Our automation team is going to build CNC routers for our own plants' tool rooms, five a year. They cut fixture plates and jigs from aluminium, plastics and board, which we now buy in and wait weeks for. I want a free-standing three-axis router milling machine that our own fitters can put together and repair. Aim for €8,000 a machine in parts and outside machining, without the control cabinet.

It should take plates of 650 x 550 mm, up to 50 kg, clamped anywhere on the bed, and cut over at least 600 x 450 mm with 80 mm of height. Spindle: 1.5 kW, up to 24,000 rpm, mostly 6 mm cutters, and 200 N of side force at the cutter in either direction. Parts should come out within 0.2 mm. I need at least 3 m/min across the bed and 1.5 m/min up and down. Keep the bed 800 to 1,000 mm above the floor. The booth leaves 1.7 m of width and 1.2 m of depth, with everything that sticks out, and its hoist lifts 180 kg.

The booth is indoors, guarded and has extraction, but expect chips and fine dust everywhere. There's a 230 V, 16 A single-phase socket, so plan on 3 kW for the lot, and a small cooling-water pump at 1 bar that you may use. The cabinet with computer, drives and inverter stands beside the machine and is a separate job. Everything must unplug from it, with no way to mix up the plugs. The operator stands at the front and wants a latching emergency stop, a few push-buttons and somewhere to use a mouse.

# The design

**What the cutter asks**

1.5 kW at 24,000 rpm is 1,500 / (2π × 400) = 0.6 N m. On a 6 mm cutter that is 0.6 / 0.003 = 200 N, which agrees with the brief. The side force is therefore modest, and the 0.2 mm will be won or lost on stiffness and alignment. Five machines a year pay for no moulds or castings, so I build from sawn profile, flat bar, tube and bought guides, and mill only where a seat matters.

**The gantry moves, the work stays**

A moving table for a 550 mm plate with 450 mm of stroke sweeps 1,000 mm. That leaves 200 mm of the allowed depth for everything else, and the Y drive would have to shake 50 kg of work. So the bed stands still and a gantry runs front to back.

I keep the gantry low. The Y guides lie 941 mm above the floor and the cutter tip works from 907 mm, so a push on the cutter hardly tips the gantry. The side plates lean back, which puts the spindle axis over the front bushing blocks instead of ahead of them.

Each side has a hardened 25 mm shaft on three 110 mm supports. Profile rails would be stiffer, but they need long milled seats, which extrusion doesn't have, and they cost more. Round shafts let the bushings turn and so forgive a twisted frame. The free span is 160 mm; with 400 N in its middle and the ends taken as hinged, FL³/48EI gives 0.009 mm.

One Y screw at the side would be cheaper than two. With the cutter 300 mm past the middle, 200 N then acts on a 928 mm lever: 186 N m, or 1.7 kN over the 110 mm bushing pitch. That racks the gantry, so each side gets its own screw, motor and rear home switch, and homing squares the gantry.

**A beam from four flat bars**

The 80 x 80 x 1,000 mm beam is screwed from two 12 mm plates and two 20 mm bars of 6061. Bars let me mill the rail seat and its shoulder before assembly, and they are thick enough to tap. For 200 N at mid-span, FL³/48EI is 0.021 mm (I = 2.8 × 10⁶ mm⁴). The cutter hangs 173 mm below the beam's middle, and the closed box (J = 4.0 × 10⁶ mm⁴) adds about 0.015 mm of twist. The same bars as an open section have a tenth of that J and would give 0.15 mm from twist alone. These sums assume that the screwed joints don't slip.

One size 30 rail carries the carriage. Two small rails would need a second seat true to the first. The roll moment is 200 × 0.173 = 35 N m, or 17 N m a block, which on a 28 mm wide rail is a couple of about 620 N.

On Z the short carriage holds four size 15 blocks, and the rails ride on the spindle plate. The blocks cover 123 mm and the travel is 100 mm, so the 226 mm rails just suffice. Two slit clamps grip the 80 mm spindle. I choose water cooling because the pump is there and a fan would stir the dust.

**Screws and motors**

Belts would be cheap and fast but soft, so all axes have rolled ball screws of 5 mm lead. A cut of 200 N needs 200 × 5 / (2π × 0.9) = 0.18 N m. X and both Y motors give 1.3 N m, or about 1,450 N of thrust, and twice that at peak. This is far more than the cut needs, and the first place to save if the price runs over.

The 12 mm Y screws are free at the front, which saves a bearing and its alignment. With the gantry at the rear, 531 mm of screw sticks out of the nut. On a 10 mm core that tail whips at about 0.56√(EI/ρA)/L² = 26 Hz, or 1,540 rpm. I run at 700 rpm, 3.5 m/min. Pushing against the front stop at 2.9 kN, the screw is a 616 mm column that buckles at 20EI/L² = 5.4 kN. The 20 mm X screw has a bearing at both ends and runs at 6 m/min.

Z lifts about 10 kg against up to 200 N: 300 N, or 0.27 N m, from a 0.6 N m motor with a brake. A toothed belt drives the screw, so the motor hangs beside it and the head stays low.

Every driven screw end runs in a matched, preloaded angular-contact pair. The cover's flange stands 1 mm clear of its housing, so its screws clamp the bearing rings and nothing else. The Y housings hold bearings, coupling and motor in one milled piece, on the rear member's milled ends. Peak thrust acts 76 mm above the bolts, 2,900 × 0.076 = 220 N m, so a cleat ties each housing to the frame's top.

**Bed and stand**

A slotted plate of this size is a long milling job. Ten 75 mm strips of extrusion bring their slots with them and only need sawing and drilling. They rest on five rows, 157.5 mm apart. The inner three are carried by 80 x 40 mm profiles on edge, hung beneath. The strips are left bare, so their screws also earth them.

The stand is welded from 80 x 40 and 40 x 40 mm tube with 3 mm walls, with levelling feet. Solid or cast parts would eat up the 180 kg. The trays, the mouse tray's bracket and the connector box are laser-cut sheet, bent where needed; the small control boxes are printed in PA12, which needs no tool.

**Leads and water**

Three drag chains follow the axes. Spindle lead and hoses pass through all three; they are 6 mm thick, and the tightest bend is 45 mm, 7.5 diameters. Sixteen leads end in a box behind the frame. The cabinet plugs into five inlets of five sizes, so none fits another. The water unions sit over 400 mm from the box.

**Putting it together**

The stand comes first, then frame, bed and shafts. Each gantry side plate turns on one dowel until all bushings run free, and is then tightened. A 1 mm shim under each Y nut block is lapped to fit with the gantry at its rear stops, so the nut doesn't bend the screw. The X nut and floating bearing are tightened with the carriage at each end in turn. The slide drops in from above; chains, boxes and leads come last. Nuts, guide blocks and bushings can be greased or oiled in place.

**Check against the brief**

- Cutting range: met, 715 x 518 x 100 mm, of which 709 mm in X lies over the bed. Missed for a 550 mm plate at the bed's rear edge: 610 - 179 = 431 of the 450 mm in Y. The rear travel must grow by 19 mm, which takes longer shafts, shorter rear stop pins and a new place for the rear home switches. The tip clears the bed by 101 mm with the cutter 20 mm out of its nut.
- Plate size: met, the bed is 750 x 648 mm.
- 50 kg of work: to be tested; I estimate 0.05 mm of sag under 500 N in the middle.
- Spindle power and speed: met, it is bought as 1.5 kW and 24,000 rpm.
- 200 N and 0.2 mm: to be tested. The beam's share is about 0.04 mm; the 6 mm cutter, 20 mm out, bends 200 × 20³/3EI = 0.04 mm even as a plain rod. Guides, screw pitch and joints add to it, and the total must be worked out.
- Speed: met, 6 and 3.5 m/min across, 2 m/min on Z.
- Bed height: met, 906 mm.
- Floor space: met, about 1.5 x 1.16 m with mouse tray, motors and cable bow.
- Mass: estimated at 135 kg. Bed profiles and connector box may add some 20 kg, still inside 180 kg; to be weighed.
- Power: to be measured. The motors' ratings add up to 2.9 kW before losses, but they don't all work at full load together. Drives and inverter must be limited so that the lot stays within 3 kW.
- Plugs, stop and buttons: met, with five inlet sizes, a latching stop and three buttons.
- Cooling: not shown. The flow that 1 bar drives through the 4 mm bores has to be calculated.
- Own fitters: to be tried on the first machine; only the stand is welded.
- Mouse place: met. The tray is level, as on a slope of 32° the mouse would slide down to the rim when it is let go. It is 216 mm deep, so between the rims the mouse has 210 - 104 = 106 mm to move front to back, where a tray of 131 mm would leave only 21 mm. Beside the button box it has 83 mm sideways.
- Dust: to be tested. The driven screw ends and the bushings are sealed, but the screws lie open and need wiping, and the X screw's floating bearing has no separate seal. The nuts need wipers and that bearing a sealed type, which the model doesn't have yet.
- €8,000: not costed; quotes are needed before ordering. Stock profiles, round Y shafts, rolled screws and the lack of tooling serve it.

Weak spots that stay open: the front Y limit switch and its stop are on the left only, so if the switch fails, the right motor can rack the gantry. The right shaft needs a tapped front end and a stop disc too. The collet nut is only 20 mm above the cutter tip, and the spindle plate's lower edge 34 mm, which limits depth beside tall work; the buyer must be asked whether that is deep enough.

The worst one: the Z brake holds through the belt, so a broken belt lets the slide sink, perhaps onto a hand that is changing the cutter. Safe cutter changing is therefore missed. Before release, a gas spring must be added between carriage and slide to carry the slide's weight. Its place has to be worked out, as the gap there is only 24 mm deep and the slide moves 103 mm from stop to stop, and so has its force, from the weighed slide. The model doesn't have this spring yet.

design.py (build123d, millimetres) builds the pieces and their assembly, and ends with product, the parts list, where each made piece names the folder of its shop programs. Part 1 of 4:

FILE: design.py
"""W800 moving-gantry CNC router on its welded stand. The front face of the frame is y = 0."""
import functools
import math
from collections import defaultdict, namedtuple

from build123d import *


# ---------------------------------------------------------------- Sizes

# Stand
FRAME_W, FRAME_D, STAND_TOP = 1180, 810, 860
TUBE_W, TUBE_H, TUBE_R = 80, 40, 5
TUBE_WALL = 3
FRONT_LEG, REAR_LEG = (540, 40), (530, 755)
FOOT_Z, FOOT_T = 26, 12
LEG_L = STAND_TOP - TUBE_H - FOOT_Z - FOOT_T
STRETCHER_Z = 152
SIDE_STRETCHER_L, REAR_STRETCHER_L = REAR_LEG[1] - FRONT_LEG[1] - TUBE_H, 2 * REAR_LEG[0] - TUBE_H
SLEEVE_D, SLEEVE_BORE, SLEEVE_L = 16, 9, TUBE_H - TUBE_WALL

# Frame and bed. The slots are those of the 40 series (slot 8) and the 20 series (slot 6).
Slot = namedtuple("Slot", "mouth lip room side floor depth")
SLOT_8, SLOT_6 = Slot(8.2, 4.3, 20, 6.3, 8.4, 12.2), Slot(6.2, 1.8, 11, 3, 5.2, 6)
PROFILE_W, PROFILE_H, CORE_D = 80, 40, 6.8
FRAME_Z, FRAME_TOP = STAND_TOP + PROFILE_H / 2, STAND_TOP + PROFILE_H
SIDE_X, SIDE_L = (FRAME_W - PROFILE_W) / 2, FRAME_D - 2 * PROFILE_W
CORNER_L, CORNER_T, CORNER_H, CORNER_WEB, CORNER_HOLE = 56, 10, 30, 30, 42
STRIPS, STRIP_W, STRIP_H, STRIP_FLOOR, BED_TOP = 10, 75, 15, 3.5, 906
BED_Z = BED_TOP - STRIP_H
STRIP_ROOM, STRIP_LIP = 16.5, 3.5  # slot 8 of the 30 series: takes drop-in hammer nuts, as the frame shuts its ends
BEARER_L, BEARER_W, BEARER_H = 904, 20, 30
BATTEN_L, STRINGER_X = 740, (-300, 0, 300)  # battens of the bearers' section lie on stringers, which hang under the bearers
BED_ROWS, BED_PLAY, HEAD_ROOM_D = 5, 1, 10
BED_L, ROWS_Y = SIDE_L - 2 * BED_PLAY, [(k / (BED_ROWS - 1) - 0.5) * (SIDE_L - BEARER_W) for k in range(BED_ROWS)]

# Y guides
SHAFT_D, SHAFT_L, SHAFT_H, SHAFT_CHAMFER = 25, 700, 41, 1.5
SHAFT_Y, SHAFT_Z = PROFILE_W + SHAFT_L / 2, FRAME_TOP + SHAFT_H
SUPPORT_L, SUPPORT_W, SUPPORT_T, SUPPORT_ROOT, SUPPORT_NECK, SUPPORT_R = 110, 54, 6, 18, 10, 5
SUPPORT_PITCH = 270
DISC_D, DISC_T = 42, 8
BUSH_D, BUSH_L, BUSH_MOUTH, BUSH_ANGLE = 40, 59, 12, 50  # LM25UU-OP
REBATE = 1.5  # each side plate stands with a shoulder on its bushing blocks
BLOCK_X, BLOCK_Z, BLOCK_L, BLOCK_GAP, BLOCK_PITCH = (-30 - REBATE, 38), (-20, 55), 62, 22, 110

# Driven end of every ball screw, measured along it from the face of the bearing pair
End = namedtuple("End", "journal bearing spacer stub")
SMALL_END, LARGE_END = End(10, 26, 14, 8), End(12, 28, 16, 10)  # 7000 and 7001 bearings
LEAD, BEARING_W, SPACER_L, SEAL_D, SEAL_W = 5, 8, 6, 22, 4
COVER_W, COVER_T, COVER_HOLES = 34, 5, 26
# The bearings are matched pairs, face to face: their preload is ground in, and is reached when the outer rings meet. The cover's spigot
# clamps them together; its screws are tightened crosswise to 0.6 N m.
SPIGOT_L, SPIGOT_PLAY, SEAL_LIP, SEAL_LIP_D = 2, 0.04, 1, 19
COVER_GAP = 1  # the cover's flange stands clear of the housing, so that the whole pull of its screws goes through the rings
COVER_L = COVER_T + COVER_GAP + SPIGOT_L
SPACER_PLAY, SEAL_GRIP = 0.1, 0.2
SEAT_L = 2 * BEARING_W
HOUSING_L, LOCK_AT, LOCK_L = SEAT_L + COVER_T, SEAT_L + SPACER_L, 7
HOUSING_MIDDLE = (HOUSING_L - SPIGOT_L) / 2
STUB_AT, STUB_L, PULLEY_STUB_L = 31, 14, 25
COUPLING_AT, COUPLING_D, COUPLING_L, HUB_L = 34, 30, 35, 11
HUB_SCREW_R, HUB_SEAT, HUB_SLIT = 11, 4.5, 1.5
MOTOR_AT, MOTOR_WALL, MOTOR_PILOT, MOTOR_SHAFT, MOTOR_SHAFT_L = 83, 12, 50, 14, 25
FLAT, AIR_GAP = 0.5, 0.5
CORES = {"Y": (30, (18, 62)), "X": (44, (10, 53)), "Z": (30, (16, 58)), "spindle": (32, (55, 130))}  # rotor cores: diameter and span

# Y drive
SMALL_SCREW_D, Y_SCREW_X, Y_SCREW_Z, Y_SCREW_TIP = 12, 628, 956, 84
NUT_D, NUT_L, NOSE_D, NOSE_L = 24, 36, 20, 12  # round ball nut with an M20x1 nose
NUT_PROUD, NUT_FLATS, GREASE_GROOVE, OIL_HOLE = 6, 22, (22.4, 2), 2  # its end stands out of the block for a spanner
NUT_BOSS_R, NUT_FOOT_T, NUT_SPAN = 17, 12, (-NUT_L / 2, NUT_L / 2 - NUT_PROUD)
SHIM_T = 1  # lapped to the gap that is left with the gantry at its rear stops, so that the nut doesn't bend the screw
NUT_REACH = Y_SCREW_X - SIDE_X - BLOCK_X[1] - SHIM_T
Y_HOUSING_W, Y_HOUSING_TOP, Y_BOSS_W, Y_WELL_W = 2 * Y_SCREW_X - FRAME_W, 30, 42, 38
Y_MOTOR_W, Y_MOTOR_L, Y_MOTOR_PCD, FLANGE_T = 60, 125, 70, 8  # 60 mm servo flange
Y_DRIVE_Y, Y_MOTOR_SHAFT_L = 727, 30
Y_MOTOR_AT = MOTOR_AT - MOTOR_SHAFT_L + Y_MOTOR_SHAFT_L
CLEAT_W, CLEAT_L, CLEAT_H, CLEAT_HOLES = 25, 78, 15, 62
ARM_W, ARM_L, ARM_Y = 20, 475, 320
CHAIN_TRAY_T, CHAIN_TRAY_L = 3, 485
CHAIN_TRAY_Z = Y_SCREW_Z + Y_HOUSING_TOP

# Gantry
GANTRY_Y, SIDE_T = 354, 20
BEAM_L, BEAM_W, BEAM_Y, BEAM_Z = 1000, 80, 560, 1080
BEAM_PLATE, BEAM_BAR = 12, 20
BEAM_FACE, BEAM_BACK, BEAM_TOP = BEAM_Y - BEAM_W / 2, BEAM_Y + BEAM_W / 2, BEAM_Z + BEAM_W / 2
BAR_W, BAR_OFF = BEAM_W - 2 * BEAM_PLATE, (BEAM_W - BEAM_BAR) / 2
NOTCH_X, BEAM_SCREW_PITCH = 418, 49
RIB_W, RIB_H = 5, 2  # milled shoulders that the rails and guide blocks lie against
LEFT_SIDE = [(0, 0), (182, 0), (246, 119), (246, 199), (166, 199), (0, 75)]
RIGHT_SIDE = [(0, 0), (182, 0), (246, 119), (246, 179), (108, 179), (108, 122, 12), (64, 122), (0, 75)]
X_RAIL = [(14, 0), (14, 8), (10.5, 11), (10.5, 16), (14, 19), (14, 23), (11.5, 26)]  # HGR30, half section
X_RAIL_PITCH, X_GUIDE_H, X_BLOCK_W, X_BLOCK_OFF = 80, 45, 60, 57
X_SCREW_D, X_SCREW_Z, X_MOTOR_FACE, X_FLOAT_FACE = 20, 1144, 456, -471
X_BEARING_W, X_BEARING_TOP, X_BEARING_HOLES, FLOAT_L = 70, 20, 44, 22
X_BEARING_FACE, X_BEARING_WING = X_MOTOR_FACE - MOTOR_AT - SPIGOT_L, (53, 8)  # the wing is the home switch's target
TOP_BAR_END = X_BEARING_FACE - 0.5
X_AXIS_H = X_SCREW_Z - BEAM_TOP
X_NUT_D, X_NUT_FLANGE, X_NUT_FLATS, X_NUT_PCD = 36, 58, 44, 47  # SFU2005, DIN 69051
X_NUT_PLAY = 0.6  # in its housing; the flange is tightened with the carriage at its right end, so that the nut doesn't bend the screw
X_MOTOR_D, X_MOTOR_PCD, X_MOTOR_ENDS = 78, 90, (59, 94, 132)
BRUSH_CAP_D, VENT_SIZE, BRUSH_ANGLES, VENT_ANGLES, X_EARTH_AT = 20, (21, 24), (0, 180), (60, 120, 240, 300), 14
MOUNT_TOP, MOUNT_FOOT_L, MOUNT_FOOT_T = 42, 34, 10

# Carriage, behind the slide
CARRIAGE_X, CARRIAGE_W, CARRIAGE_T, CARRIAGE_Z = 134, 200, 20, (1045, 1166)
CARRIAGE_BACK = BEAM_FACE - X_GUIDE_H
CARRIAGE_FACE, DECK_Z = CARRIAGE_BACK - CARRIAGE_T, 1183
CHANNEL_W, CHANNEL_D = 52, 14
BRIDGE_W, BRIDGE_TAIL, BRIDGE_FOOT_W, BRIDGE_FOOT_T = 40, 32, 96, 20
Z_RAIL = [(7.5, 0), (7.5, 5), (5.5, 7), (5.5, 9), (7.5, 11), (7.5, 13.5), (6, 15)]  # HGR15, half section
Z_RAIL_L, Z_RAIL_PITCH, Z_RAIL_X, Z_GUIDE_H, Z_BLOCK_W, Z_BLOCKS = 226, 60, 76, 24, 47, (1072, 1134)

# Z drive: motor, belt and screw ride on the slide, and the nut stands on the carriage
Z_SCREW_Y, Z_SCREW_TIP, Z_HOUSING_W = 451, 971, 49
Z_NUT_Z, Z_NUT_BODY, Z_NUT_WINGS, Z_NIPPLE = 1080, 36, 86, (-22, -2)
TOP_Z, TOP_T, TOP_NECK, Z_MOTOR_OFF, TENSION, MOTOR_SEAT_W, LOCK_ROOM_D, CORNER_R = 1183, 10, 60, (131, 14), 3, 60, 24, 7
Z_MOTOR_D, Z_MOTOR_L, Z_MOTOR_PCD, Z_MOTOR_PILOT, Z_LEAD_TURN = 54, 117, 40, 25, 30
END_WASHER = (18, 5.3, 2)
PULLEY_TEETH, PULLEY_D, BELT_W, BELT_T = 20, 18.3, 15, 1.3  # HTD 3M
PULLEY_Z = TOP_Z + TOP_T + 2.5
KEY_W, KEY_L, KEY_DEPTH, KEY_Z = 2, 14, 1.2, PULLEY_Z + 9.5  # DIN 6885 A

# Slide
SLIDE_W, SLIDE_H, SLIDE_T, SLIDE_Z = 200, 260, 15, 1086
SLIDE_BACK, SLIDE_TOP = CARRIAGE_FACE - Z_GUIDE_H, SLIDE_Z + SLIDE_H / 2
SADDLE_W, SADDLE_T, SADDLE_GROOVE, TROUGH_R = 108, 15, 5, 43
SPINDLE_D, SPINDLE_L, SPINDLE_Z, SPINDLE_CAP = 80, 188, 982, 17
CLAMP_W, CLAMP_BACK, CLAMP_FRONT, CLAMP_NOSE, CLAMP_CHEEK, CLAMP_SLIT = 100, 44, 53, 66, 32, 2
PINCH_Y, PINCH_SEAT = -46, 24
SPINDLE_OFF = SADDLE_T - SADDLE_GROOVE + CLAMP_BACK
SPINDLE_Y = SLIDE_BACK - SLIDE_T - SPINDLE_OFF
CLAMPS = {"Upper clamp": (1123, 30), "Lower clamp": (1019, 40)}  # middle, height
SPINDLE_SHAFT, SPINDLE_NOSE, CUTTER_D, CUTTER_L, FLUTE_L, CUTTER_TIP = 18, (-33, -20), 6, 45, 15, -60
SPINDLE_FLATS = 16
COLLET_TAPER, COLLET_CONE, COLLET_THREAD = [(10.4, -13), (16, -33)], [(17, -37), (13.5, -40)], 22  # ER16, ISO 15488
FITTINGS, SPINDLE_PLUG = [(-24, -4), (4, -24)], (0, 4)

# Drag chains: links, pitch, width, height, bend radius, and how far the moving pin lies ahead of the fixed one
Chain = namedtuple("Chain", "links pitch width height radius ahead")
CHAINS = {"Y": Chain(12, 45, 72, 26, 60, 72), "X": Chain(18, 30, 56, 20, 45, -128), "Z": Chain(8, 33, 62, 28, 48, 28)}
CHAIN_SIDE, CHAIN_BAR, CHAIN_END_L, CHAIN_END_HOLE, CHAIN_END_PITCH, CHAIN_LIFT, CHAIN_FLOOR = 5, 2.5, 32, 24, 22, 0.5, 3
COMB_TOOTH, COMB_PITCH, KEY_NOTCH, DIVIDER_T = (5, 3, 1.5), 8, (30, 34), 1.2
Y_CHAIN_PIN, X_CHAIN_PIN, Z_CHAIN_PIN = (633, 660), (-73, 632), (CARRIAGE_X - 69, 545, 1228)
DECK_T, SHELF_T, SHELF_L, SHELF_W, SHELF_DROP, SHELF_LIP = 3, 2, 750, 68, 28, 13
SHELF_Z = DECK_Z + DECK_T - 2 * CHAINS["X"].radius
OUTRIGGER_L, OUTRIGGER_W, OUTRIGGER_H, OUTRIGGER_T, POST_L = 169, 30, 15, 3, 90
OUTRIGGER_Z = CHAIN_TRAY_Z + CHAIN_TRAY_T + 2 * (CHAINS["Y"].radius + CHAIN_LIFT) + CHAINS["Y"].height
Z_CHAIN_GAP = CHAINS["Z"].height / 2 + CHAIN_LIFT
DECK_WALL_Y, DECK_WALL_X, DECK_WALL_H = Z_CHAIN_PIN[1] - Z_CHAIN_GAP - BEAM_Y, (-100, -38), 32
DECK_CLIP, DECK_EARTH, SLIDE_EARTH = (CARRIAGE_X + 12, 540), (CARRIAGE_X - 34, 514), (CARRIAGE_X - 19, 462)
LUG_REACH, LUG_H = Z_CHAIN_PIN[1] - 2 * CHAINS["Z"].radius + Z_CHAIN_GAP - SLIDE_BACK + SLIDE_T, 26

# Boxes, tray and connectors
WALL = 3
JUNCTION_W, JUNCTION_H, JUNCTION_D, JUNCTION_AT, GLAND_OFF, GLAND_Z = 62, 98, 32, (467, 1124), 11, 18
BOARD_W, BOARD_H, BOARD_T, BOARD_X, BOARD_Z, BOARD_PLUG = 32, 54, 1.6, 11, 10, 22.5
BOARD_HOLES = [(-12, 13), (12, 13), (-12, -13), (12, -13)]
TERMINAL_X, TERMINAL_W, TERMINAL_FOOT, TERMINAL_PITCH = -16.5, 22, 3.5, 8
STOP_X, STOP_W, STOP_Z, STOP_BACK = 442, 50, (-70, 26), 6
STOP_LID_W, STOP_LID_D, STOP_Y, STOP_GLAND_Y, STOP_HOLE = 72, 62, -34, -40, 22.3  # 22 mm panel hole, IEC 60947-5-1
STOP_TAB = (64, 38, 3)
TRAY_W, TRAY_D, TRAY_T, TRAY_RIM, TRAY_CHEEK = 213, 216, 3, 14, 34
TRAY_AT, TRAY_TURN, TRAY_REACH = (594, -27, FRAME_TOP), -11, 111  # the tray is level, and reaches out toward the operator
BRACKET_T, BRACKET_W, BRACKET_Y, BRACKET_H = 4, 40, (15, 100), 38
MAT_T, MAT_EDGE = 1, 6.5
BUTTON_BOX, BUTTON_BOX_AT, BUTTONS = (58, 104, 24), (35.5, 59), [(-14, 30), (7, 30), (7, 4)]
BUTTON_LEADS, BUTTON_LEAD_Z, GROMMET_HOLE, SPARE_LEAD_X = (-5, 5), 16, 7, -16
LAMP_D, LAMPS, TIE_AT, TIE_PITCH = 5, [(-14, 42), (7, 42)], (601, -179, 877), 5.2
MOUSE_W, MOUSE_L, MOUSE_AT, MOUSE_TURN = 62, 104, (165, 108), 14
CLIPS_X, RISERS_X, CLIP_BORE, CLIP_T, CLIP_DROP = (300, -280, -490), (404, 439), 14, 1.5, 16
LUG_T, TOOTHED_WASHER = 1, (8, 4.3, 1)
WATER_X, WATER_W, WATER_D, WATER_DROP, UNION_PITCH, UNION_Y = 510, 72, 50, 85, 36, 32

# Closed connector box behind the frame. The cabinet's five leads plug into its left wall, each in a size of its own; the machine's
# leads come in through glands, and end on the backs of these inlets
PANEL_Z, PANEL_W, PANEL_H, PANEL_D, PANEL_T = 767, 130, 256, 88, 2
PANEL_TAB_W, PANEL_TAB_H, PANEL_GAP, PANEL_EAVE, RELIEF = 60, 20, 1, 4, 3
FRONT_ROW, REAR_ROW, INLET_STUB = 22, 58, 10
Inlet = namedtuple("Inlet", "thread flats height grams what")
INLETS = {"Spindle connector": Inlet(20, 24, 100, 40, "M17 power panel connector, 3 poles and earth, keyed, IP67, 630 V 20 A"),
          "Power connector": Inlet(40, 46, 45, 160, "M40 panel connector, 15 poles and earth, keyed, IP67, 160 V 16 A"),
          "Encoder connector": Inlet(32, 36, -14, 80, "M27 signal panel connector, 28 poles, keyed, IP67, 30 V 2 A"),
          "Signal connector": Inlet(25, 30, -64, 55, "M23 signal panel connector, 19 poles, keyed, IP67, 30 V 2 A"),
          "Stop connector": Inlet(16, 19, -106, 20, "M12 A-coded panel connector, 4 poles, IP67, 30 V 4 A")}
Port = namedtuple("Port", "d inlet wall height row")  # a lead's diameter and inlet; its gland's wall (-1 is the left one) and place
PORTS = {"spindle": Port(6, "Spindle connector", 1, 100, REAR_ROW),
         "X motor": Port(6, "Power connector", 1, 60, REAR_ROW), "Z motor": Port(6, "Power connector", 1, 30, REAR_ROW),
         "left motor": Port(7, "Power connector", -1, -4, FRONT_ROW), "right motor": Port(7, "Power connector", 1, 45, FRONT_ROW),
         "X encoder": Port(5, "Encoder connector", 1, 0, REAR_ROW), "Z encoder": Port(5, "Encoder connector", 1, -30, REAR_ROW),
         "left encoder": Port(5, "Encoder connector", -1, -40, FRONT_ROW), "right encoder": Port(5, "Encoder connector", 1, 12, FRONT_ROW),
         "carriage homes": Port(4, "Signal connector", 1, -60, REAR_ROW), "buttons 1": Port(5, "Signal connector", 1, -70, FRONT_ROW),
         "buttons 2": Port(5, "Signal connector", 1, -100, FRONT_ROW), "front limit": Port(3, "Signal connector", -1, -100, FRONT_ROW),
         "left home": Port(3, "Signal connector", -1, -70, FRONT_ROW), "right home": Port(3, "Signal connector", 1, -40, FRONT_ROW),
         "stop": Port(7, "Stop connector", 1, -106, REAR_ROW)}
HOSE_D, HOSE_BORE, HOSES = 6, 4, ("water in", "water out")
CHAIN_LEADS = {"Y": ("X motor", "X encoder", "carriage homes", "Z encoder", "Z motor", "spindle", *HOSES),
               "X": (*HOSES[::-1], "spindle", "Z motor", "Z encoder", "carriage homes"), "Z": ("spindle", *HOSES)}

# Hole patterns, each in the frame of the piece that the screws pass through
BEARER_HOLES, SUPPORT_HOLES, STOP_EARS, STOP_LID_HOLES = (-438, -150, 150, 438), 50, 61, (61, 50)
FOOT_HOLES, FOOT_HOLES_Z, FOOT_LOW_HOLE_Z = 30, 56, 17
SADDLE_HOLES, SADDLE_HOLES_Z, MOUNT_HOLES, MOUNT_HOLES_AT = 86, (-108, -37, 63), 40, -24
BRACKET_HOLES_X, TRAY_HOLES, TRAY_HOLES_Z = 579, (141, 196), 22
FRAME_BOLTS, KEY_HOLE, VENT_HOLE = {"Stand long rail": (-400, 0, 400), "Stand side rail": (-200, 200)}, 18, 5
SHAFT_HOLES, BEAM_END_HOLES, END_BLOCK_HOLES, END_BLOCK_RISE = 60, 16, (412, 467), 8
Y_NUT_HOLES, Z_NUT_HOLES, BRIDGE_HOLES, NUT_SET_AT = (23, 50), 70, (76, 22), 6
X_BLOCK_HOLES, Z_BLOCK_HOLES, Z_BLOCK_FLANGE = (40, 40), (30, 38), 7  # HGH30CA and HGW15CC
Z_HOUSING_HOLES, CLAMP_HOLES, Z_STOP_HOLES, PANEL_HOLES, PANEL_COVER_HOLES = 38, 76, 14, 64, (36, 13)
BEAM_DOWEL_Y, BEARING_DOWELS, FLAG_HOLES, LIMIT_PLATE_HOLES = 21, 24, 8, 54
DRIVE_DOWEL_D, DOWEL_POSITION = 5, 0.02
ARM_HOLES, CHAIN_TRAY_HOLES, POST_HOLES, OUTRIGGER_HOLES = (-58, -12), (-450, -250), (-79, -55), (11, 23)
SHELF_HOLES, SHELF_HOLES_Z, DECK_HOLES, LUG_HOLES = (-330, -110, 110, 330), -16, (-48, 20), 46
SWITCH_HOLES, SWITCH_HOLES_AT, JUNCTION_HOLES, JUNCTION_HOLES_AT = 10, -9, 38, 36

TRAVEL = {"X": (-515, 200), "Y": (-270, 248), "Z": (-15, 85)}

# Metal stops lie beyond the travel, close beside each screw, and bear its peak thrust
STOPS = {"X": (-522, 205), "Y": 253, "Z": 86}
Y_STOP_OFF, X_STOP_AT, Z_STOP_X, Z_STOP_SIZE = 22, (-31, -15), 33, (26, 20, 15)
BUFFER_D, BUFFER_L, LEFT_BUFFER_Z = 15, 15, 1067  # they halt carriage, screw and rotor, which coast on when an X limit trips

# On X and Y, switches that face their targets stand LIMIT_GAP off at the end of travel, and trip 2 to 3.5 further on, before the stop
SENSOR_L, SENSOR_W, SENSOR_H, SENSOR_GAP, LIMIT_GAP = 36, 18, 17, 5, 10
Y_HOME_Z, X_HOME_Z, Z_HOME_X, SPLITTER_X = 976, 1140, -37, 42
PAD_L, PAD_W, PAD_T, LIMIT_PLATE_L, LIMIT_PLATE_T = 16, 20, 10, 72, 5
FLAG_T, FLAG_X, FLAG_DROP = 3, (8, 32), Y_SCREW_Z - FRAME_Z + 12

# Screws: ISO 261 coarse pitch, ISO 273 clearance, counterbore
PITCH = {3: 0.5, 4: 0.7, 5: 0.8, 6: 1, 8: 1.25, 12: 1.75}
CLEAR = {2.9: 3.4, 3: 3.4, 4: 4.5, 5: 5.5, 6: 6.6, 8: 9}
COUNTERBORE = {3: 6.5, 4: 8, 5: 9.5, 6: 11, 8: 14.5}
WASHER_T, PILOT_D, LEAD_IN, REAM_STOCK = 1.6, 2.3, 0.5, 0.2
PIN_GRIP = 0.02  # a pin that only its fit holds has its hole reamed so much under size

RIGHT, LEFT, BACK, FRONT, UP, DOWN = (1, 0, 0), (-1, 0, 0), (0, 1, 0), (0, -1, 0), (0, 0, 1), (0, 0, -1)
SIDES = (-1, 1)
CUT = Mode.SUBTRACT
BASE = (Align.CENTER, Align.CENTER, Align.MIN)

# ---------------------------------------------------------------- Parts list: what each piece is, and where its copies stand

PIECES, AT, BODY = {}, defaultdict(list), {}
HOLES, STUDS, PRESSED = defaultdict(list), defaultdict(list), []
Bore = namedtuple("Bore", "kind at way d depth pitch")  # kind: drill, tap, ream, recess, seat (H7, with a lead-in) or sink


def enter(name, body, places, entry):
    """Lists copies of a piece; body is one name for all, or one for each."""
    PIECES[name] = entry
    places = places if isinstance(places, list) else [places]
    for k, place in enumerate(places):
        AT[name].append(place)
        BODY[f"{name}-{len(AT[name])}"] = body if isinstance(body, str) else body[k]


def made(name, body, places, material="aluminium 6061-T6", finish="aluminium"):
    enter(name, body, places, {"folder": name.lower().replace(" ", "_"), "material": material, "finish": finish})


def bought(name, body, places, what, finish="steel", **more):
    enter(name, body, places, {"bought": what, "finish": finish, **more})


def spot(place, point=(0, 0, 0)):
    return tuple(round(v, 3) + 0 for v in (place * Pos(*point)).position)


def heading(place, way):
    return tuple(round(v, 6) + 0 for v in (place * Pos(*way)).position - place.position)


def facing(origin, z_dir, x_dir=None):
    return Location(Plane(origin, x_dir=x_dir, z_dir=z_dir))


def about(size, middle=0):
    return middle - size / 2, middle + size / 2


def grid(w, h, z=0):
    return [(x, y, z) for x in about(w) for y in about(h)]


def circle(d, z=0, angles=(45, 135, 225, 315)):
    return [(d / 2 * math.cos(math.radians(a)), d / 2 * math.sin(math.radians(a)), z) for a in angles]


BLACK = {"material": "mild steel S235", "finish": "black paint"}
BLACK_SHEET = {"material": "steel DC01", "finish": "black paint"}
ZINC_SHEET = {"material": "steel DC01", "finish": "zinc steel"}
STRONG_SHEET = "structural steel S355"
EXTRUDED = {"material": "aluminium 6063-T6"}
HALF_TURN = Rot(0, 0, 180)

# Stand
RAIL_Z, LEG_Z = STAND_TOP - TUBE_H / 2, FOOT_Z + FOOT_T + LEG_L / 2
made("Stand long rail", "frame", [Pos(0, TUBE_W / 2, RAIL_Z), Pos(0, FRAME_D - TUBE_W / 2, RAIL_Z) * HALF_TURN], **BLACK)
made("Stand side rail", "frame", [Pos(s * SIDE_X, FRAME_D / 2, RAIL_Z) * Rot(0, 0, s * 90) for s in SIDES], **BLACK)
made("Front leg", "frame", [facing((s * FRONT_LEG[0], FRONT_LEG[1], LEG_Z), BACK, UP) for s in SIDES], **BLACK)
made("Rear leg", "frame", [facing((s * REAR_LEG[0], REAR_LEG[1], LEG_Z), BACK, UP) for s in SIDES], **BLACK)
made("Side stretcher", "frame", [Pos(s * REAR_LEG[0], (FRONT_LEG[1] + REAR_LEG[1]) / 2, STRETCHER_Z) * Rot(0, 0, 90) for s in SIDES], **BLACK)
made("Rear stretcher", "frame", Pos(0, REAR_LEG[1], STRETCHER_Z), **BLACK)
made("Front foot plate", "frame", [Pos(s * FRONT_LEG[0], FRONT_LEG[1], FOOT_Z) for s in SIDES], **BLACK)
made("Rear foot plate", "frame", [Pos(s * REAR_LEG[0], REAR_LEG[1], FOOT_Z) for s in SIDES], **BLACK)
FEET = AT["Front foot plate"] + AT["Rear foot plate"]
bought("Levelling screw", "frame", [p * Pos(0, 0, 7.5 - FOOT_Z) * Rot(180, 0, 0) for p in FEET], "ISO4017 M12x50", "zinc steel")
bought("Levelling nut", "frame", [p * Pos(0, 0, -6) for p in FEET], "ISO4035 M12", "zinc steel")
made("Frame sleeve", "frame", [p * Pos(x, PROFILE_H / 2, -TUBE_H / 2) for rail, xs in FRAME_BOLTS.items() for p in AT[rail] for x in xs], "mild steel S235", "zinc steel")

# Frame and bed
made("Front member", "frame", Pos(0, PROFILE_W / 2, FRAME_Z), **EXTRUDED)
made("Rear member", "frame", Pos(0, FRAME_D - PROFILE_W / 2, FRAME_Z), **EXTRUDED)
made("Side member", "frame", [Pos(s * SIDE_X, FRAME_D / 2, FRAME_Z) * Rot(0, 0, 90) for s in SIDES], **EXTRUDED)
made("Corner bracket", "frame", [Pos(sx * (SIDE_X - PROFILE_W / 2), (FRAME_D + sy * SIDE_L) / 2, FRAME_Z) * Rot(0, 0, 90 * k)
                                 for k, (sx, sy) in enumerate([(-1, -1), (1, -1), (1, 1), (-1, 1)])])
made("Bed bearer", "frame", [Pos(0, PROFILE_W + BEARER_W / 2, BED_Z), Pos(0, FRAME_D - PROFILE_W - BEARER_W / 2, BED_Z) * HALF_TURN], **BLACK)
made("Bed batten", "frame", [Pos(0, FRAME_D / 2 + y, BED_Z) for y in ROWS_Y[1:-1]])
made("Bed stringer", "frame", [facing((x, FRAME_D / 2, BED_Z - BEARER_H - PROFILE_W / 2), RIGHT, BACK) for x in STRINGER_X], **EXTRUDED)
made("Bed strip", "frame", [Pos((k - (STRIPS - 1) / 2) * STRIP_W, FRAME_D / 2, BED_Z) * Rot(0, 0, 90) for k in range(STRIPS)], **EXTRUDED)

# Y guides
made("Shaft support", "frame", [Pos(s * SIDE_X, PROFILE_W + SUPPORT_L / 2 + k * SUPPORT_PITCH, FRAME_TOP) * Rot(0, 0, 90)
                                for s in SIDES for k in range(3)])
SHAFTING = "hardened and ground linear shaft 25 h6 x 700, chamfered, with six radial M6 holes"
bought("Left shaft", "frame", Pos(-SIDE_X, SHAFT_Y, SHAFT_Z) * Rot(0, 0, 90), f"{SHAFTING} and tapped ends", grams=2680)
bought("Right shaft", "frame", Pos(SIDE_X, SHAFT_Y, SHAFT_Z) * Rot(0, 0, 90), SHAFTING, grams=2680)
made("Stop disc", "frame", [facing((-SIDE_X, SHAFT_Y + s * SHAFT_L / 2, SHAFT_Z), (0, s, 0)) for s in SIDES])
made("Bushing block", "gantry", [Pos(s * SIDE_X, GANTRY_Y + BLOCK_L / 2 + k * BLOCK_PITCH, SHAFT_Z) * Rot(0, 0, 90 - 90 * s) for k in (0, 1) for s in SIDES])
bought("Ball bushing", "gantry", [p * Pos(0, -BLOCK_L / 2, 0) * Rot(-90, 0, 0) for p in AT["Bushing block"]],
       "LM25UU-OP open linear ball bushing 25x40x59, sealed, with oil hole", "blackened steel", grams=170)

# Gantry
SIDE_Z = SHAFT_Z + BLOCK_Z[0]
made("Left side plate", "gantry", Pos(-BEAM_L / 2, GANTRY_Y, SIDE_Z))
made("Right side plate", "gantry", Pos(BEAM_L / 2, GANTRY_Y, SIDE_Z))
made("Beam front plate", "gantry", Pos(0, BEAM_FACE, BEAM_Z))
made("Beam rear plate", "gantry", Pos(0, BEAM_BACK - BEAM_PLATE, BEAM_Z))
made("Beam top bar", "gantry", Pos(0, BEAM_Y, BEAM_Z + BAR_OFF))
made("Beam bottom bar", "gantry", Pos(0, BEAM_Y, BEAM_Z - BAR_OFF))
made("Beam end block", "gantry", Pos(NOTCH_X, BEAM_Y, BEAM_Z))
bought("X rail", "gantry", facing((0, BEAM_FACE, BEAM_Z), FRONT, RIGHT), "HGR30 profile rail, size 30, 1000 long", grams=4470)
bought("X guide block", "carriage", [facing((CARRIAGE_X + s * X_BLOCK_OFF, BEAM_FACE, BEAM_Z), FRONT, RIGHT) for s in SIDES],
       "HGH30CA ball block for profile rail, size 30, with wipers and grease nipple", grams=880)

# Drives. In each of these frames z runs along the screw toward its driven end.
Y_DRIVES = [facing((s * Y_SCREW_X, Y_DRIVE_Y, Y_SCREW_Z), BACK, LEFT) for s in SIDES]
X_DRIVE = facing((X_MOTOR_FACE - MOTOR_AT, BEAM_Y, X_SCREW_Z), RIGHT, BACK)
Z_DRIVE = Pos(CARRIAGE_X, Z_SCREW_Y, TOP_Z - HOUSING_L)
DRIVES = [*Y_DRIVES, Z_DRIVE, X_DRIVE]
HOUSED, TURNING = ["frame", "frame", "slide", "gantry"], ["left Y screw", "right Y screw", "Z screw", "X screw"]
X_FLOAT_AT = X_FLOAT_FACE - X_MOTOR_FACE + MOTOR_AT

made("Y drive housing", "frame", Y_DRIVES)
made("Housing cleat", "frame", [Pos(s * (FRAME_W - CLEAT_W) / 2, FRAME_D - PROFILE_W / 2, FRAME_TOP) * Rot(0, 0, 90 - 90 * s) for s in SIDES])
made("Z bearing block", "slide", Z_DRIVE)
made("X bearing block", "gantry", X_DRIVE)
made("X floating block", "gantry", X_DRIVE * Pos(0, 0, X_FLOAT_AT - FLOAT_L))
made("X motor mount", "gantry", X_DRIVE * Pos(0, 0, MOTOR_AT))
made("Bearing cover", HOUSED, [p * Pos(0, 0, -COVER_L) for p in DRIVES[:3]])
made("Large bearing cover", "gantry", X_DRIVE * Pos(0, 0, -COVER_L))
for drive, housed, turning in zip(DRIVES, HOUSED, TURNING):
    size, number, end = ("Large", 7001, LARGE_END) if drive is X_DRIVE else ("Small", 7000, SMALL_END)
    pair, what = [drive, drive * Pos(0, 0, BEARING_W)], f"{number} angular contact ball bearing {end.journal}x{end.bearing}x{BEARING_W}, of a matched DF pair with light preload"
    bought(f"{size} bearing outer ring", housed, pair, what, grams=14)
    bought(f"{size} bearing inner ring", turning, pair, what, grams=7)
    made(f"{size} spacer", turning, [drive * Pos(0, 0, z) for z in (-SPACER_L, SEAT_L)], "stainless steel 303", "stainless steel")
    bought(f"{size} seal", housed, [drive * Pos(0, 0, SEAL_LIP - COVER_L), drive * Pos(0, 0, HOUSING_L - SEAL_LIP) * Rot(180, 0, 0)],
           f"shaft seal {end.spacer}x{SEAL_D}x{SEAL_W}", "black rubber", material="rubber NBR", grams=2)
    bought(f"{size} lock nut", turning, drive * Pos(0, 0, LOCK_AT), f"self-locking bearing nut M{end.journal}x1", "blackened steel", grams=10)
bought("Floating bearing outer ring", "gantry", X_DRIVE * Pos(0, 0, X_FLOAT_AT - BEARING_W), "BEARING 6001")
bought("Floating bearing inner ring", "X screw", X_DRIVE * Pos(0, 0, X_FLOAT_AT - BEARING_W), "BEARING 6001")
bought("Retaining clip", "X screw", X_DRIVE * Pos(0, 0, X_FLOAT_AT - BEARING_W - 1.1), "DIN6799 9", "blackened steel")

Y_SET, X_SET, Z_SET = (f"rolled ball screw {d}x{LEAD} with nut, ends machined, for {axis}" for d, axis in ((SMALL_SCREW_D, "Y"), (X_SCREW_D, "X"), (SMALL_SCREW_D, "Z")))
made("Y nut block", "gantry", [facing((s * Y_SCREW_X, GANTRY_Y + BLOCK_L / 2, Y_SCREW_Z), BACK, (-s, 0, 0)) for s in SIDES])
made("Nut block shim", "gantry", [p * facing((NUT_REACH, 0, 0), RIGHT, UP) for p in AT["Y nut block"]], "stainless steel 304", "stainless steel")
made("Z nut block", "carriage", Pos(CARRIAGE_X, Z_SCREW_Y, Z_NUT_Z))
made("X nut housing", "carriage", Pos(CARRIAGE_X, BEAM_Y, X_SCREW_Z))
bought("Y ball screw", TURNING, Y_DRIVES, Y_SET, grams=540)
bought("Y ball nut", "gantry", AT["Y nut block"], Y_SET, grams=80)
bought("X ball screw", "X screw", X_DRIVE, X_SET, grams=1950)
bought("X ball nut", "carriage", facing((CARRIAGE_X - BRIDGE_W / 2, BEAM_Y, X_SCREW_Z), RIGHT, BACK), X_SET, grams=310)
bought("Z ball screw", "Z screw", Z_DRIVE, Z_SET, grams=175)
bought("Z end washer", "Z screw", facing((CARRIAGE_X, Z_SCREW_Y, Z_SCREW_TIP), DOWN), "washer 5.3x18x2", "zinc steel")  # keeps the nut on the screw until it is built in
bought("Z ball nut", "carriage", AT["Z nut block"], Z_SET, grams=80)
Y_NUT_PORTS = [Pos(s * Y_SCREW_X, GANTRY_Y + BLOCK_L / 2 + NUT_SET_AT, Y_SCREW_Z) for s in SIDES]
NIPPLES = [*(p * Pos(0, 0, -NUT_BOSS_R) for p in Y_NUT_PORTS), AT["Z nut block"][0] * Pos(*Z_NIPPLE, NUT_SPAN[0])]
bought("Grease nipple", ["gantry", "gantry", "carriage"], [p * Rot(180, 0, 0) for p in NIPPLES], "grease nipple M5, cone head", "zinc steel", grams=2)

COUPLING = "jaw coupling 30x35 with clamping hubs, 7 N m"
COUPLINGS = [p * Pos(0, 0, COUPLING_AT) * Rot(0, 0, 90) for p in (*Y_DRIVES, X_DRIVE)]
COUPLED = [*TURNING[:2], "X screw"]
bought("Y screw hub", COUPLED, COUPLINGS[:2], COUPLING, "aluminium", grams=24)
bought("X screw hub", "X screw", COUPLINGS[2], COUPLING, "aluminium", grams=23)
bought("Coupling spider", COUPLED, [p * Pos(0, 0, HUB_L) for p in COUPLINGS], COUPLING, "#b02038 plastic", grams=4)
bought("Motor hub", COUPLED, [p * Pos(0, 0, COUPLING_L) * Rot(180, 0, 0) for p in COUPLINGS], COUPLING, "aluminium", grams=21)

Y_MOTOR = "servo motor 60 mm 72 V 400 W 1.3 N m 3000 rpm with encoder and thermal protector"
X_MOTOR = "DC servo motor 78 mm 72 V 400 W 1.3 N m 3000 rpm with encoder, suppressor and thermal protector"
Z_MOTOR = "DC servo motor 54 mm 72 V 200 W 0.6 N m with encoder, suppressor, thermal protector and 24 V brake 0.6 N m"
Y_MOTORS, X_MOTOR_PLACE = [p * Pos(0, 0, Y_MOTOR_AT) for p in Y_DRIVES], AT["X motor mount"][0]
Z_MOTOR_XY = (CARRIAGE_X + Z_MOTOR_OFF[0], Z_SCREW_Y + Z_MOTOR_OFF[1])
Z_MOTOR_PLACE = Pos(*Z_MOTOR_XY, TOP_Z) * Rot(0, 180, 0)
BRUSH_AT = sum(X_MOTOR_ENDS[:2]) / 2
BRUSH_SEAT = Pos(X_MOTOR_D / 2 - 4, 0, BRUSH_AT - 3) * Rot(0, 90, 0)
bought("Y motor", "frame", Y_MOTORS, Y_MOTOR, "black paint", grams=1150)
bought("Y motor rotor", TURNING, Y_MOTORS, Y_MOTOR, grams=300)
bought("X motor", "gantry", X_MOTOR_PLACE, X_MOTOR, "black paint", grams=1400)
bought("X motor brush ring", "gantry", X_MOTOR_PLACE, X_MOTOR, "aluminium", grams=260)
for name, angles in (("X motor brush cap", BRUSH_ANGLES), ("X motor vent cover", VENT_ANGLES)):
    bought(name, "gantry", [X_MOTOR_PLACE * Rot(0, 0, a) * BRUSH_SEAT for a in angles], X_MOTOR, "black plastic", grams=4)
bought("X motor encoder", "gantry", X_MOTOR_PLACE, X_MOTOR, "black paint", grams=180)
bought("X motor rotor", "X screw", X_MOTOR_PLACE, X_MOTOR, grams=600)
bought("Z motor", "slide", Z_MOTOR_PLACE, Z_MOTOR, "black paint", grams=850)
bought("Z motor end shield", "slide", Z_MOTOR_PLACE, Z_MOTOR, "aluminium", grams=50)
bought("Z motor rotor", "Z motor", Z_MOTOR_PLACE, Z_MOTOR, grams=250)
bought("Pulley", ["Z screw", "Z motor"], [Pos(CARRIAGE_X, Z_SCREW_Y, PULLEY_Z), Pos(*Z_MOTOR_XY, PULLEY_Z)],
       "toothed pulley HTD 3M, 20 teeth, bore 8 with keyway", "aluminium", grams=13)
KEY_SEAT = facing((0, KEY_DEPTH - SMALL_END.stub / 2, 0), FRONT, UP)
bought("Pulley key", ["Z screw", "Z motor"], [p * Pos(0, 0, KEY_Z - PULLEY_Z) * KEY_SEAT for p in AT["Pulley"]], "parallel key DIN 6885 A 2x2x14")
bought("Belt", "slide", Pos(CARRIAGE_X, Z_SCREW_Y, PULLEY_Z + 1.5), "toothed belt HTD 324-3M-15", "dark grey rubber", material="rubber CR", grams=12)

# Carriage and slide
made("Carriage plate", "carriage", Pos(CARRIAGE_X, CARRIAGE_FACE, BEAM_Z))
made("Top plate", "slide", Pos(CARRIAGE_X, Z_SCREW_Y, TOP_Z))
bought("Z guide block", "carriage", [facing((CARRIAGE_X + s * Z_RAIL_X, SLIDE_BACK, z), BACK, (0, 0, s)) for s in SIDES for z in Z_BLOCKS],
       "HGW15CC flanged ball block for profile rail, size 15, with wipers and grease nipple", grams=170)
bought("Z rail", "slide", [facing((CARRIAGE_X + s * Z_RAIL_X, SLIDE_BACK, SLIDE_Z - (SLIDE_H - Z_RAIL_L) / 2), BACK, UP) for s in SIDES],
       f"HGR15 profile rail, size 15, {Z_RAIL_L} long", grams=330)
bought("Buffer", "carriage", [facing((CARRIAGE_X - CARRIAGE_W / 2, CARRIAGE_FACE + CARRIAGE_T / 2, LEFT_BUFFER_Z), LEFT), facing((CARRIAGE_X + BRIDGE_W / 2, BEAM_Y - 26, X_SCREW_Z), RIGHT)],
       f"polyurethane buffer {BUFFER_D}x{BUFFER_L} with M4 stud, 95 Shore A", "black rubber", material="rubber PU", grams=6)
made("Spindle plate", "slide", Pos(CARRIAGE_X, SLIDE_BACK - SLIDE_T, SLIDE_Z))
made("Z stop lug", "slide", Pos(CARRIAGE_X + Z_STOP_X, SLIDE_BACK, Z_NUT_Z + NUT_SPAN[0] - STOPS["Z"]))
made("Spindle saddle", "slide", Pos(CARRIAGE_X, SLIDE_BACK - SLIDE_T, SLIDE_Z))
for name, (z, _) in CLAMPS.items():
    made(name, "slide", Pos(CARRIAGE_X, SPINDLE_Y, z))
SPINDLE, SPINDLE_PLACE = "water-cooled spindle motor 80x188 220 V 1.5 kW 24000 rpm ER16", Pos(CARRIAGE_X, SPINDLE_Y, SPINDLE_Z)
bought("Spindle body", "slide", SPINDLE_PLACE, SPINDLE, "stainless steel", grams=2700)
bought("Spindle nose cover", "slide", SPINDLE_PLACE, SPINDLE, "black paint", grams=200)
bought("Spindle top cover", "slide", SPINDLE_PLACE, SPINDLE, "black paint", grams=200)
bought("Hose fitting", "slide", [SPINDLE_PLACE * Pos(x, y, SPINDLE_L) for x, y in FITTINGS], SPINDLE, "brass", grams=15)
bought("Spindle plug", "slide", SPINDLE_PLACE * Pos(*SPINDLE_PLUG, SPINDLE_L), SPINDLE, "chrome", grams=40)
bought("Spindle rotor", "spindle", SPINDLE_PLACE, SPINDLE, grams=750)
bought("Collet", "spindle", SPINDLE_PLACE, "ER16 spring collet 6 mm", grams=20)
bought("Collet nut", "spindle", SPINDLE_PLACE, "ER16 clamping nut M22x1.5", "blackened steel", grams=30)
bought("Cutter", "spindle", SPINDLE_PLACE * Pos(0, 0, CUTTER_TIP), "HSS end mill 6x45, two flutes", grams=9)

# Drag chains. In each frame x runs from the fixed pin toward the bend, and z toward the moving run.
CHAIN_PLACE = {"Y": facing((*Y_CHAIN_PIN, CHAIN_TRAY_Z + CHAIN_TRAY_T + CHAINS["Y"].height / 2 + CHAIN_LIFT), UP, FRONT),
               "X": facing((*X_CHAIN_PIN, SHELF_Z + CHAINS["X"].height / 2 + CHAIN_LIFT), UP, LEFT),
               "Z": facing(Z_CHAIN_PIN, FRONT, UP)}
CHAIN_ENDS = {"Y": ("frame", "gantry"), "X": ("gantry", "carriage"), "Z": ("carriage", "slide")}
CHAIN_SENSE = {"Y": -1, "X": -1, "Z": 1}


@functools.cache
def chain_pose(axis, travel=0):
    """Each link's first pin and slope, where the axis has moved by travel: the pins lie on two runs and a half circle."""
    chain = CHAINS[axis]

    def track(s):
        turn = min(max((s - centre) / chain.radius, 0), math.pi)
        run = min(s, centre) - max(s - centre - math.pi * chain.radius, 0)
        return run + chain.radius * math.sin(turn), chain.radius * (1 - math.cos(turn))

    goal = chain.ahead + CHAIN_SENSE[axis] * travel
    centre = (chain.links * chain.pitch - math.pi * chain.radius + goal) / 2
    for _ in range(6):
        s, pins = 0, [(0, 0)]
        for _ in range(chain.links):
            for _ in range(6):
                s += chain.pitch - math.dist(track(s), pins[-1])
            pins.append(track(s))
        centre += (goal - pins[-1][0]) / 2
    return [(a, math.degrees(math.atan2(abs(b[1] - a[1]), b[0] - a[0]))) for a, b in zip(pins, pins[1:])]


def chain_bends(axis, travel=0):
    slopes = [slope for _, slope in chain_pose(axis, travel)]
    return [b - a for a, b in zip([0, *slopes], slopes)]


def lead_d(lead):
    return PORTS[lead].d if lead in PORTS else HOSE_D


@functools.cache
def chain_lanes(axis):
    """The two edges of each lead's lane across a chain; the spare width is shared out evenly."""
    leads, room = CHAIN_LEADS[axis], CHAINS[axis].width - 2 * CHAIN_SIDE
    spare = (room + DIVIDER_T - sum(lead_d(lead) + DIVIDER_T for lead in leads)) / len(leads)
    lanes, edge = {}, -room / 2
    for lead in leads:
        lanes[lead] = edge, edge + lead_d(lead) + spare
        edge = lanes[lead][1] + DIVIDER_T
    return lanes


LINKS = {axis: [f"{axis} chain link {k + 1}" for k in range(chain.links)] for axis, chain in CHAINS.items()}
for axis, chain in CHAINS.items():
    place, size = CHAIN_PLACE[axis], f"drag chain {chain.height}x{chain.width} R{chain.radius}"
    bought(f"{axis} chain link", LINKS[axis], [place * Pos(x, 0, z) * Rot(0, -slope, 0) for (x, z), slope in chain_pose(axis)],
           f"link of {size}", "black plastic", material="PA6-GF30")
    bought(f"{axis} chain fixed end", CHAIN_ENDS[axis][0], place * Rot(180 * (axis == "Z"), 0, 0), f"end with pins and strain relief comb for {size}", "black plastic", material="PA6-GF30")
    bought(f"{axis} chain moving end", CHAIN_ENDS[axis][1], place * Pos(chain.ahead, 0, 2 * chain.radius) * Rot(0, 180, 0) * Rot(180 * (axis != "Y"), 0, 0),
           f"end with eyes and strain relief comb for {size}", "black plastic", material="PA6-GF30")
ARM_X = Y_SCREW_X + (Y_BOSS_W + ARM_W) / 2
made("Tray arm", "frame", Pos(ARM_X, ARM_Y + ARM_L / 2, CHAIN_TRAY_Z - ARM_W / 2) * Rot(0, 0, 90), **EXTRUDED)
made("Chain tray", "frame", Pos(Y_CHAIN_PIN[0], ARM_Y + ARM_L, CHAIN_TRAY_Z), **BLACK_SHEET)
made("Chain post", "gantry", Pos((BEAM_L + SIDE_T) / 2, BEAM_BACK + OUTRIGGER_W / 2, OUTRIGGER_Z))
made("Chain outrigger", "gantry", Pos(BEAM_L / 2, BEAM_BACK + OUTRIGGER_W, OUTRIGGER_Z) * HALF_TURN)
made("Chain shelf", "gantry", Pos((SHELF_L - BEAM_L) / 2, BEAM_BACK, SHELF_Z - SHELF_T), "aluminium 5052-H32")
made("Chain deck", "carriage", Pos(CARRIAGE_X, BEAM_Y, DECK_Z), STRONG_SHEET, "zinc steel")
bought("Carriage clip", "carriage", facing((*DECK_CLIP, DECK_Z + DECK_T), UP, FRONT), "cable P-clip 14", "black plastic", material="PA6")
made("Chain lug", "slide", Pos(Z_CHAIN_PIN[0], SLIDE_BACK - SLIDE_T, SLIDE_TOP), **ZINC_SHEET)

# The home switches of Y and X are also the limits of those ends. They face the rear bushing blocks and the X bearing block; that of Z
# sees the spindle plate's lower edge go by, 15 before the stop. At the other ends, limit switches face a flag on the left nut block,
# the left side plate and the top plate. Each opens at its end, as a broken lead would; the plate holds the Z home switch closed
SWITCH, HELD_SWITCH = (f"inductive proximity switch 18x17x36, 24 V, end sensing, normally {rest}, the same range on all metals" for rest in ("closed", "open"))
Y_HOME_Y = GANTRY_Y + BLOCK_PITCH + BLOCK_L + TRAVEL["Y"][1] + LIMIT_GAP + SENSOR_L / 2
Y_LIMIT_Y = GANTRY_Y + BLOCK_L + TRAVEL["Y"][0] - LIMIT_GAP - SENSOR_L / 2
X_HOME_X, X_LIMIT_X = X_BEARING_FACE - TRAVEL["X"][1] - LIMIT_GAP - SENSOR_L / 2, LIMIT_GAP + (SENSOR_L - BEAM_L) / 2 - TRAVEL["X"][0]
Z_LIMIT_Z = TOP_Z + TRAVEL["Z"][0] - (LIMIT_GAP + SENSOR_L) / 2
bought("Home switch", "frame", [facing((s * (FRAME_W / 2 - PAD_T), Y_HOME_Y, Y_HOME_Z), (-s, 0, 0), FRONT) for s in SIDES], f"{SWITCH}: 8 mm", "black plastic", grams=25)

bought("Z home switch", "carriage", facing((CARRIAGE_X + Z_HOME_X, SLIDE_BACK + SENSOR_GAP + SENSOR_L / 2, CARRIAGE_Z[0] - PAD_T), DOWN, FRONT),
       f"{HELD_SWITCH}: 8 mm", "black plastic", grams=25)
made("Switch pad", ["frame", "frame", "carriage"], [p * Pos(SWITCH_HOLES_AT, 0, -PAD_T) for p in AT["Home switch"] + AT["Z home switch"]])
bought("X home switch", "carriage", facing((X_HOME_X, BEAM_Y + BRIDGE_TAIL, X_HOME_Z), BACK, RIGHT), f"{SWITCH}: 8 mm", "black plastic", grams=25)
made("Limit plate", "frame", facing((-FRAME_W / 2, Y_LIMIT_Y, FRAME_Z), LEFT, BACK))
made("Limit flag", "gantry", AT["Y nut block"][0] * Pos(0, 0, BLOCK_L / 2), **ZINC_SHEET)
bought("Limit switch", ["frame", "carriage"], [AT["Limit plate"][0] * Pos(0, 0, LIMIT_PLATE_T), facing((X_LIMIT_X, CARRIAGE_FACE + CARRIAGE_T / 2, CARRIAGE_Z[0]), DOWN, LEFT)],
       f"{SWITCH}: 8 mm", "black plastic", grams=25)
bought("Z limit switch", "carriage", facing((CARRIAGE_X + (CARRIAGE_W - SENSOR_W) / 2, CARRIAGE_BACK, Z_LIMIT_Z), BACK, UP), f"{SWITCH}: 4 mm", "black plastic", grams=25)
bought("Sensor splitter", "carriage", facing((CARRIAGE_X + SPLITTER_X, BEAM_Y, DECK_Z), DOWN, FRONT), "potted splitter for four sensor leads, 24 V 2 A", "black plastic", grams=20)

# Junction box behind the X motor
JUNCTION = facing((JUNCTION_AT[0], BEAM_BACK, JUNCTION_AT[1]), BACK, RIGHT)
made("Junction box", "gantry", JUNCTION, "PA12", "black plastic")
made("Junction lid", "gantry", JUNCTION * Pos(0, 0, JUNCTION_D), "PA12", "black plastic")
made("Encoder board", "gantry", JUNCTION * Pos(BOARD_X, 0, BOARD_Z), "FR4", "green plastic")
bought("Terminal strip", "gantry", JUNCTION * Pos(TERMINAL_X, 0, BOARD_Z), "terminal strip, 3 ways, 2.5 mm2, 24 A", "white plastic", grams=10)
GLANDS = [JUNCTION * facing((x, s * JUNCTION_H / 2, GLAND_Z), (0, s, 0), UP) for s in SIDES for x in about(2 * GLAND_OFF)]
bought("Junction gland", "gantry", GLANDS, "GLAND M12", "light grey plastic")
bought("Junction gland nut", "gantry", [p * Pos(0, 0, -WALL) * Rot(180, 0, 0) for p in GLANDS], "gland lock nut M12x1.5", "light grey plastic", grams=1)

STOP = Pos(STOP_X, STOP_Y, FRAME_Z + STOP_Z[1])
made("Stop box", "frame", Pos(STOP_X, 0, FRAME_Z), "PA12", "#d5d3c6 plastic")
made("Stop lid", "frame", STOP, "PA12", "#ecc81c plastic")
bought("Stop button", "frame", STOP * Pos(0, 0, WALL), "emergency stop mushroom head, latching, 22 mm", "#c8382e plastic", grams=35)
bought("Stop contact block", "frame", STOP, "ring nut and contact block 2 NC 24 V 6 A for emergency stop", "black plastic", grams=30)
bought("Stop gland", "frame", facing((STOP_X, STOP_GLAND_Y, FRAME_Z + STOP_Z[0]), DOWN), "GLAND M16", "#d5d3c6 plastic")
bought("Stop gland nut", "frame", Pos(STOP_X, STOP_GLAND_Y, FRAME_Z + STOP_Z[0] + WALL), "gland lock nut M16x1.5", "light grey plastic", grams=2)

# Mouse tray and button box
TRAY = Pos(*TRAY_AT) * Rot(0, 0, TRAY_TURN) * Pos(0, -TRAY_REACH, 0)
PENDANT = TRAY * Pos(*BUTTON_BOX_AT, TRAY_T + MAT_T)
MOUSE = TRAY * Pos(*MOUSE_AT, TRAY_T + MAT_T) * Rot(0, 0, MOUSE_TURN)
made("Tray bracket", "frame", Pos(*TRAY_AT[:2], FRAME_TOP) * Rot(0, 0, TRAY_TURN), STRONG_SHEET, "black paint")
made("Mouse tray", "frame", TRAY, STRONG_SHEET, "black paint")
made("Mouse mat", "frame", TRAY * Pos(0, 0, TRAY_T), "ABS", "white plastic")
made("Button box", "frame", PENDANT, "PA12", "#a4a8aa plastic")
PUSH, PUSHES = "push-button switch 12 mm 24 V 1 A", [PENDANT * Pos(x, y, BUTTON_BOX[2]) for x, y in BUTTONS]
for colour, shade, places in (("Blue", "#1c78d0", PUSHES[0]), ("Red", "#e8303c", PUSHES[1:])):
    bought(f"{colour} button", "frame", places, f"{PUSH}, {colour.lower()}", "black plastic", grams=4)
    bought(f"{colour} button cap", "frame", places, f"{PUSH}, {colour.lower()}", f"{shade} plastic", grams=1)
bought("Button nut", "frame", [p * Pos(0, 0, -WALL) * Rot(180, 0, 0) for p in PUSHES], "panel nut M12x0.75", grams=1)
for colour, shade, (x, y) in zip(("Green", "Red"), ("#58b848", "#e8303c"), LAMPS):
    bought(f"{colour} lamp", "frame", PENDANT * Pos(x, y, BUTTON_BOX[2] - WALL), f"indicator LED 5 mm with resistor, 24 V 10 mA, {colour.lower()}", f"{shade} plastic", grams=0.4)
bought("Lead tie", "frame", Pos(*TIE_AT), "cable tie 3.6 wide", "black plastic", material="PA6")
bought("Lead grommet", "frame", [PENDANT * facing((x, -BUTTON_BOX[1] / 2, BUTTON_LEAD_Z), FRONT) for x in BUTTON_LEADS], "cord grip grommet 5x7", "#dcd8c8 rubber", material="rubber EPDM")
bought("Mouse base", "frame", MOUSE, "USB optical mouse", "black plastic", grams=55)
bought("Mouse shell", "frame", MOUSE, "USB optical mouse", "#b4b8ba plastic", grams=30)
bought("Mouse wheel", "frame", MOUSE, "USB optical mouse", "dark grey plastic", grams=3)
bought("Mouse plug", "frame", Pos(635, FRAME_D + 40, 0), "USB type A plug", "black plastic", grams=6)  # goes to the computer

# Connector box, and the water unions on a bracket of their own
PANEL = facing((0, FRAME_D, PANEL_Z), BACK, LEFT)
made("Connector plate", "frame", PANEL, **ZINC_SHEET)
made("Connector cover", "frame", PANEL * Pos(0, 0, PANEL_D + PANEL_GAP + PANEL_T) * Rot(0, 180, 0), **ZINC_SHEET)
made("Water bracket", "frame", Pos(WATER_X, FRAME_D, FRAME_Z - WATER_DROP), **ZINC_SHEET)
BEHIND_SHEET = Pos(0, 0, -PANEL_T) * Rot(180, 0, 0)
PORT = {lead: facing((port.wall * PANEL_W / 2, FRAME_D + port.row, PANEL_Z + port.height), (port.wall, 0, 0), UP) for lead, port in PORTS.items()}
for name, inlet in INLETS.items():
    bought(name, "frame", facing((-PANEL_W / 2, FRAME_D + REAR_ROW, PANEL_Z + inlet.height), LEFT, UP), inlet.what, "chrome", grams=inlet.grams)
    bought(f"{name} nut", "frame", AT[name][0] * BEHIND_SHEET, f"panel nut M{inlet.thread}x1.5")
PANEL_GLANDS = {"Lead gland": (12, range(3, 7)), "Large lead gland": (16, range(7, 9))}  # thread, and the leads that it grips
for name, (m, grips) in PANEL_GLANDS.items():
    bought(name, "frame", [PORT[lead] for lead in PORTS if PORTS[lead].d in grips], f"GLAND M{m}", "light grey plastic")
    bought(f"{name} nut", "frame", [p * BEHIND_SHEET for p in AT[name]], f"gland lock nut M{m}x1.5", "light grey plastic", grams=1)
bought("Bulkhead union", "frame", [AT["Water bracket"][0] * Pos(x, UNION_Y, PANEL_T) for x in about(UNION_PITCH)], "push-in bulkhead union M16 for 6 mm hose", "brass", grams=30)
bought("Connector nut", "frame", [p * BEHIND_SHEET for p in AT["Bulkhead union"]], "panel nut M16x1.5", grams=3)
bought("Cable clip", "frame", [facing((x, FRAME_D, FRAME_Z), BACK, RIGHT) for x in CLIPS_X], "cable P-clip 14", "black plastic", material="PA6")
bought("Riser clip", "frame", [facing((x, FRAME_D, FRAME_Z), BACK, UP) for x in RISERS_X], "cable P-clip 14", "black plastic", material="PA6")

# Earth. Two studs in the box take the earth cores of the inlets. From three more, straps run to stand, bed and frame, where
# toothed washers cut through the coats; the slot nuts' teeth bond the frame's members to one another
RING_TERMINAL = "ring terminal M4 for 2.5 mm2"
BONDS = {"Stand earth lug": facing((-30, FRAME_D - 58, STAND_TOP - TUBE_H), DOWN, BACK),
         "Bed earth lug": facing((95, FRAME_D - PROFILE_W - BEARER_W / 2, BED_Z - BEARER_H), DOWN, LEFT), "Frame earth lug": facing((120, FRAME_D, FRAME_Z), BACK, LEFT)}
bought("Earth lug", "frame", [*(PANEL * facing((x, 20, PANEL_T), UP, BACK) for x in (-12, 12)), *(PANEL * facing((x, -20, 0), DOWN, BACK) for x in (30, -30)),
                              PANEL * facing((-PANEL_W / 2, 75, FRONT_ROW), LEFT, BACK)], RING_TERMINAL, "zinc steel")
for name, place in BONDS.items():
    bought("Toothed washer", "frame", place, "serrated lock washer DIN 6798 A 4.3", "zinc steel")
    bought(name, "frame", place * Pos(0, 0, TOOTHED_WASHER[2]), RING_TERMINAL, "zinc steel")
bought("Deck earth lug", "carriage", facing((*DECK_EARTH, DECK_Z + DECK_T), UP, LEFT), RING_TERMINAL, "zinc steel")
bought("Slide earth lug", "slide", facing((*SLIDE_EARTH, TOP_Z + TOP_T), UP, LEFT), RING_TERMINAL, "zinc steel")
bought("Motor earth lug", "gantry", X_MOTOR_PLACE * facing((0, (X_MOTOR_D + 1) / 2, X_EARTH_AT), BACK, UP), RING_TERMINAL, "zinc steel")

# ---------------------------------------------------------------- Holes and fastenings


def hole(piece, kind, points, way, d, depth, pitch=0):
    for at in points:
        bore = Bore(kind, tuple(round(v, 3) + 0 for v in at), tuple(round(v) for v in way), d, round(depth, 2), pitch)
        if bore not in HOLES[piece]:
            HOLES[piece].append(bore)


def tapped(piece, points, way, m, reach, pitch=None):
    """Tapped holes for a screw that enters by reach: the tap goes two pitches further, and the drill two more."""
    pitch = pitch or PITCH[m]
    depth = math.ceil(reach + 2 * pitch)
    hole(piece, "drill", points, way, round(m - pitch + 0.01, 1), depth + math.ceil(2 * pitch))
    hole(piece, "tap", points, way, m, depth, pitch)


def reamed(piece, points, way, d, depth):
    hole(piece, "drill", points, way, round(d - REAM_STOCK, 1), depth + 0.5)
    hole(piece, "ream", points, way, d, depth)


def thread(piece, male, d, pitch, z0, z1):
    """A thread about the z axis of a bought piece."""
    STUDS[piece].append({"male": male, "d": d, "pitch": pitch, "from": [0, 0, z0], "to": [0, 0, z1]})


def seen_from(pieces, place):
    """Of these pieces the one with a copy nearest to place, and place as point and way in that piece."""
    names = [pieces] if isinstance(pieces, str) else pieces
    piece, own = min(((n, p) for n in names for p in AT[n]), key=lambda c: (c[1].position - place.position).length)
    local = own.inverse() * place
    return piece, [spot(local)], heading(local, DOWN)
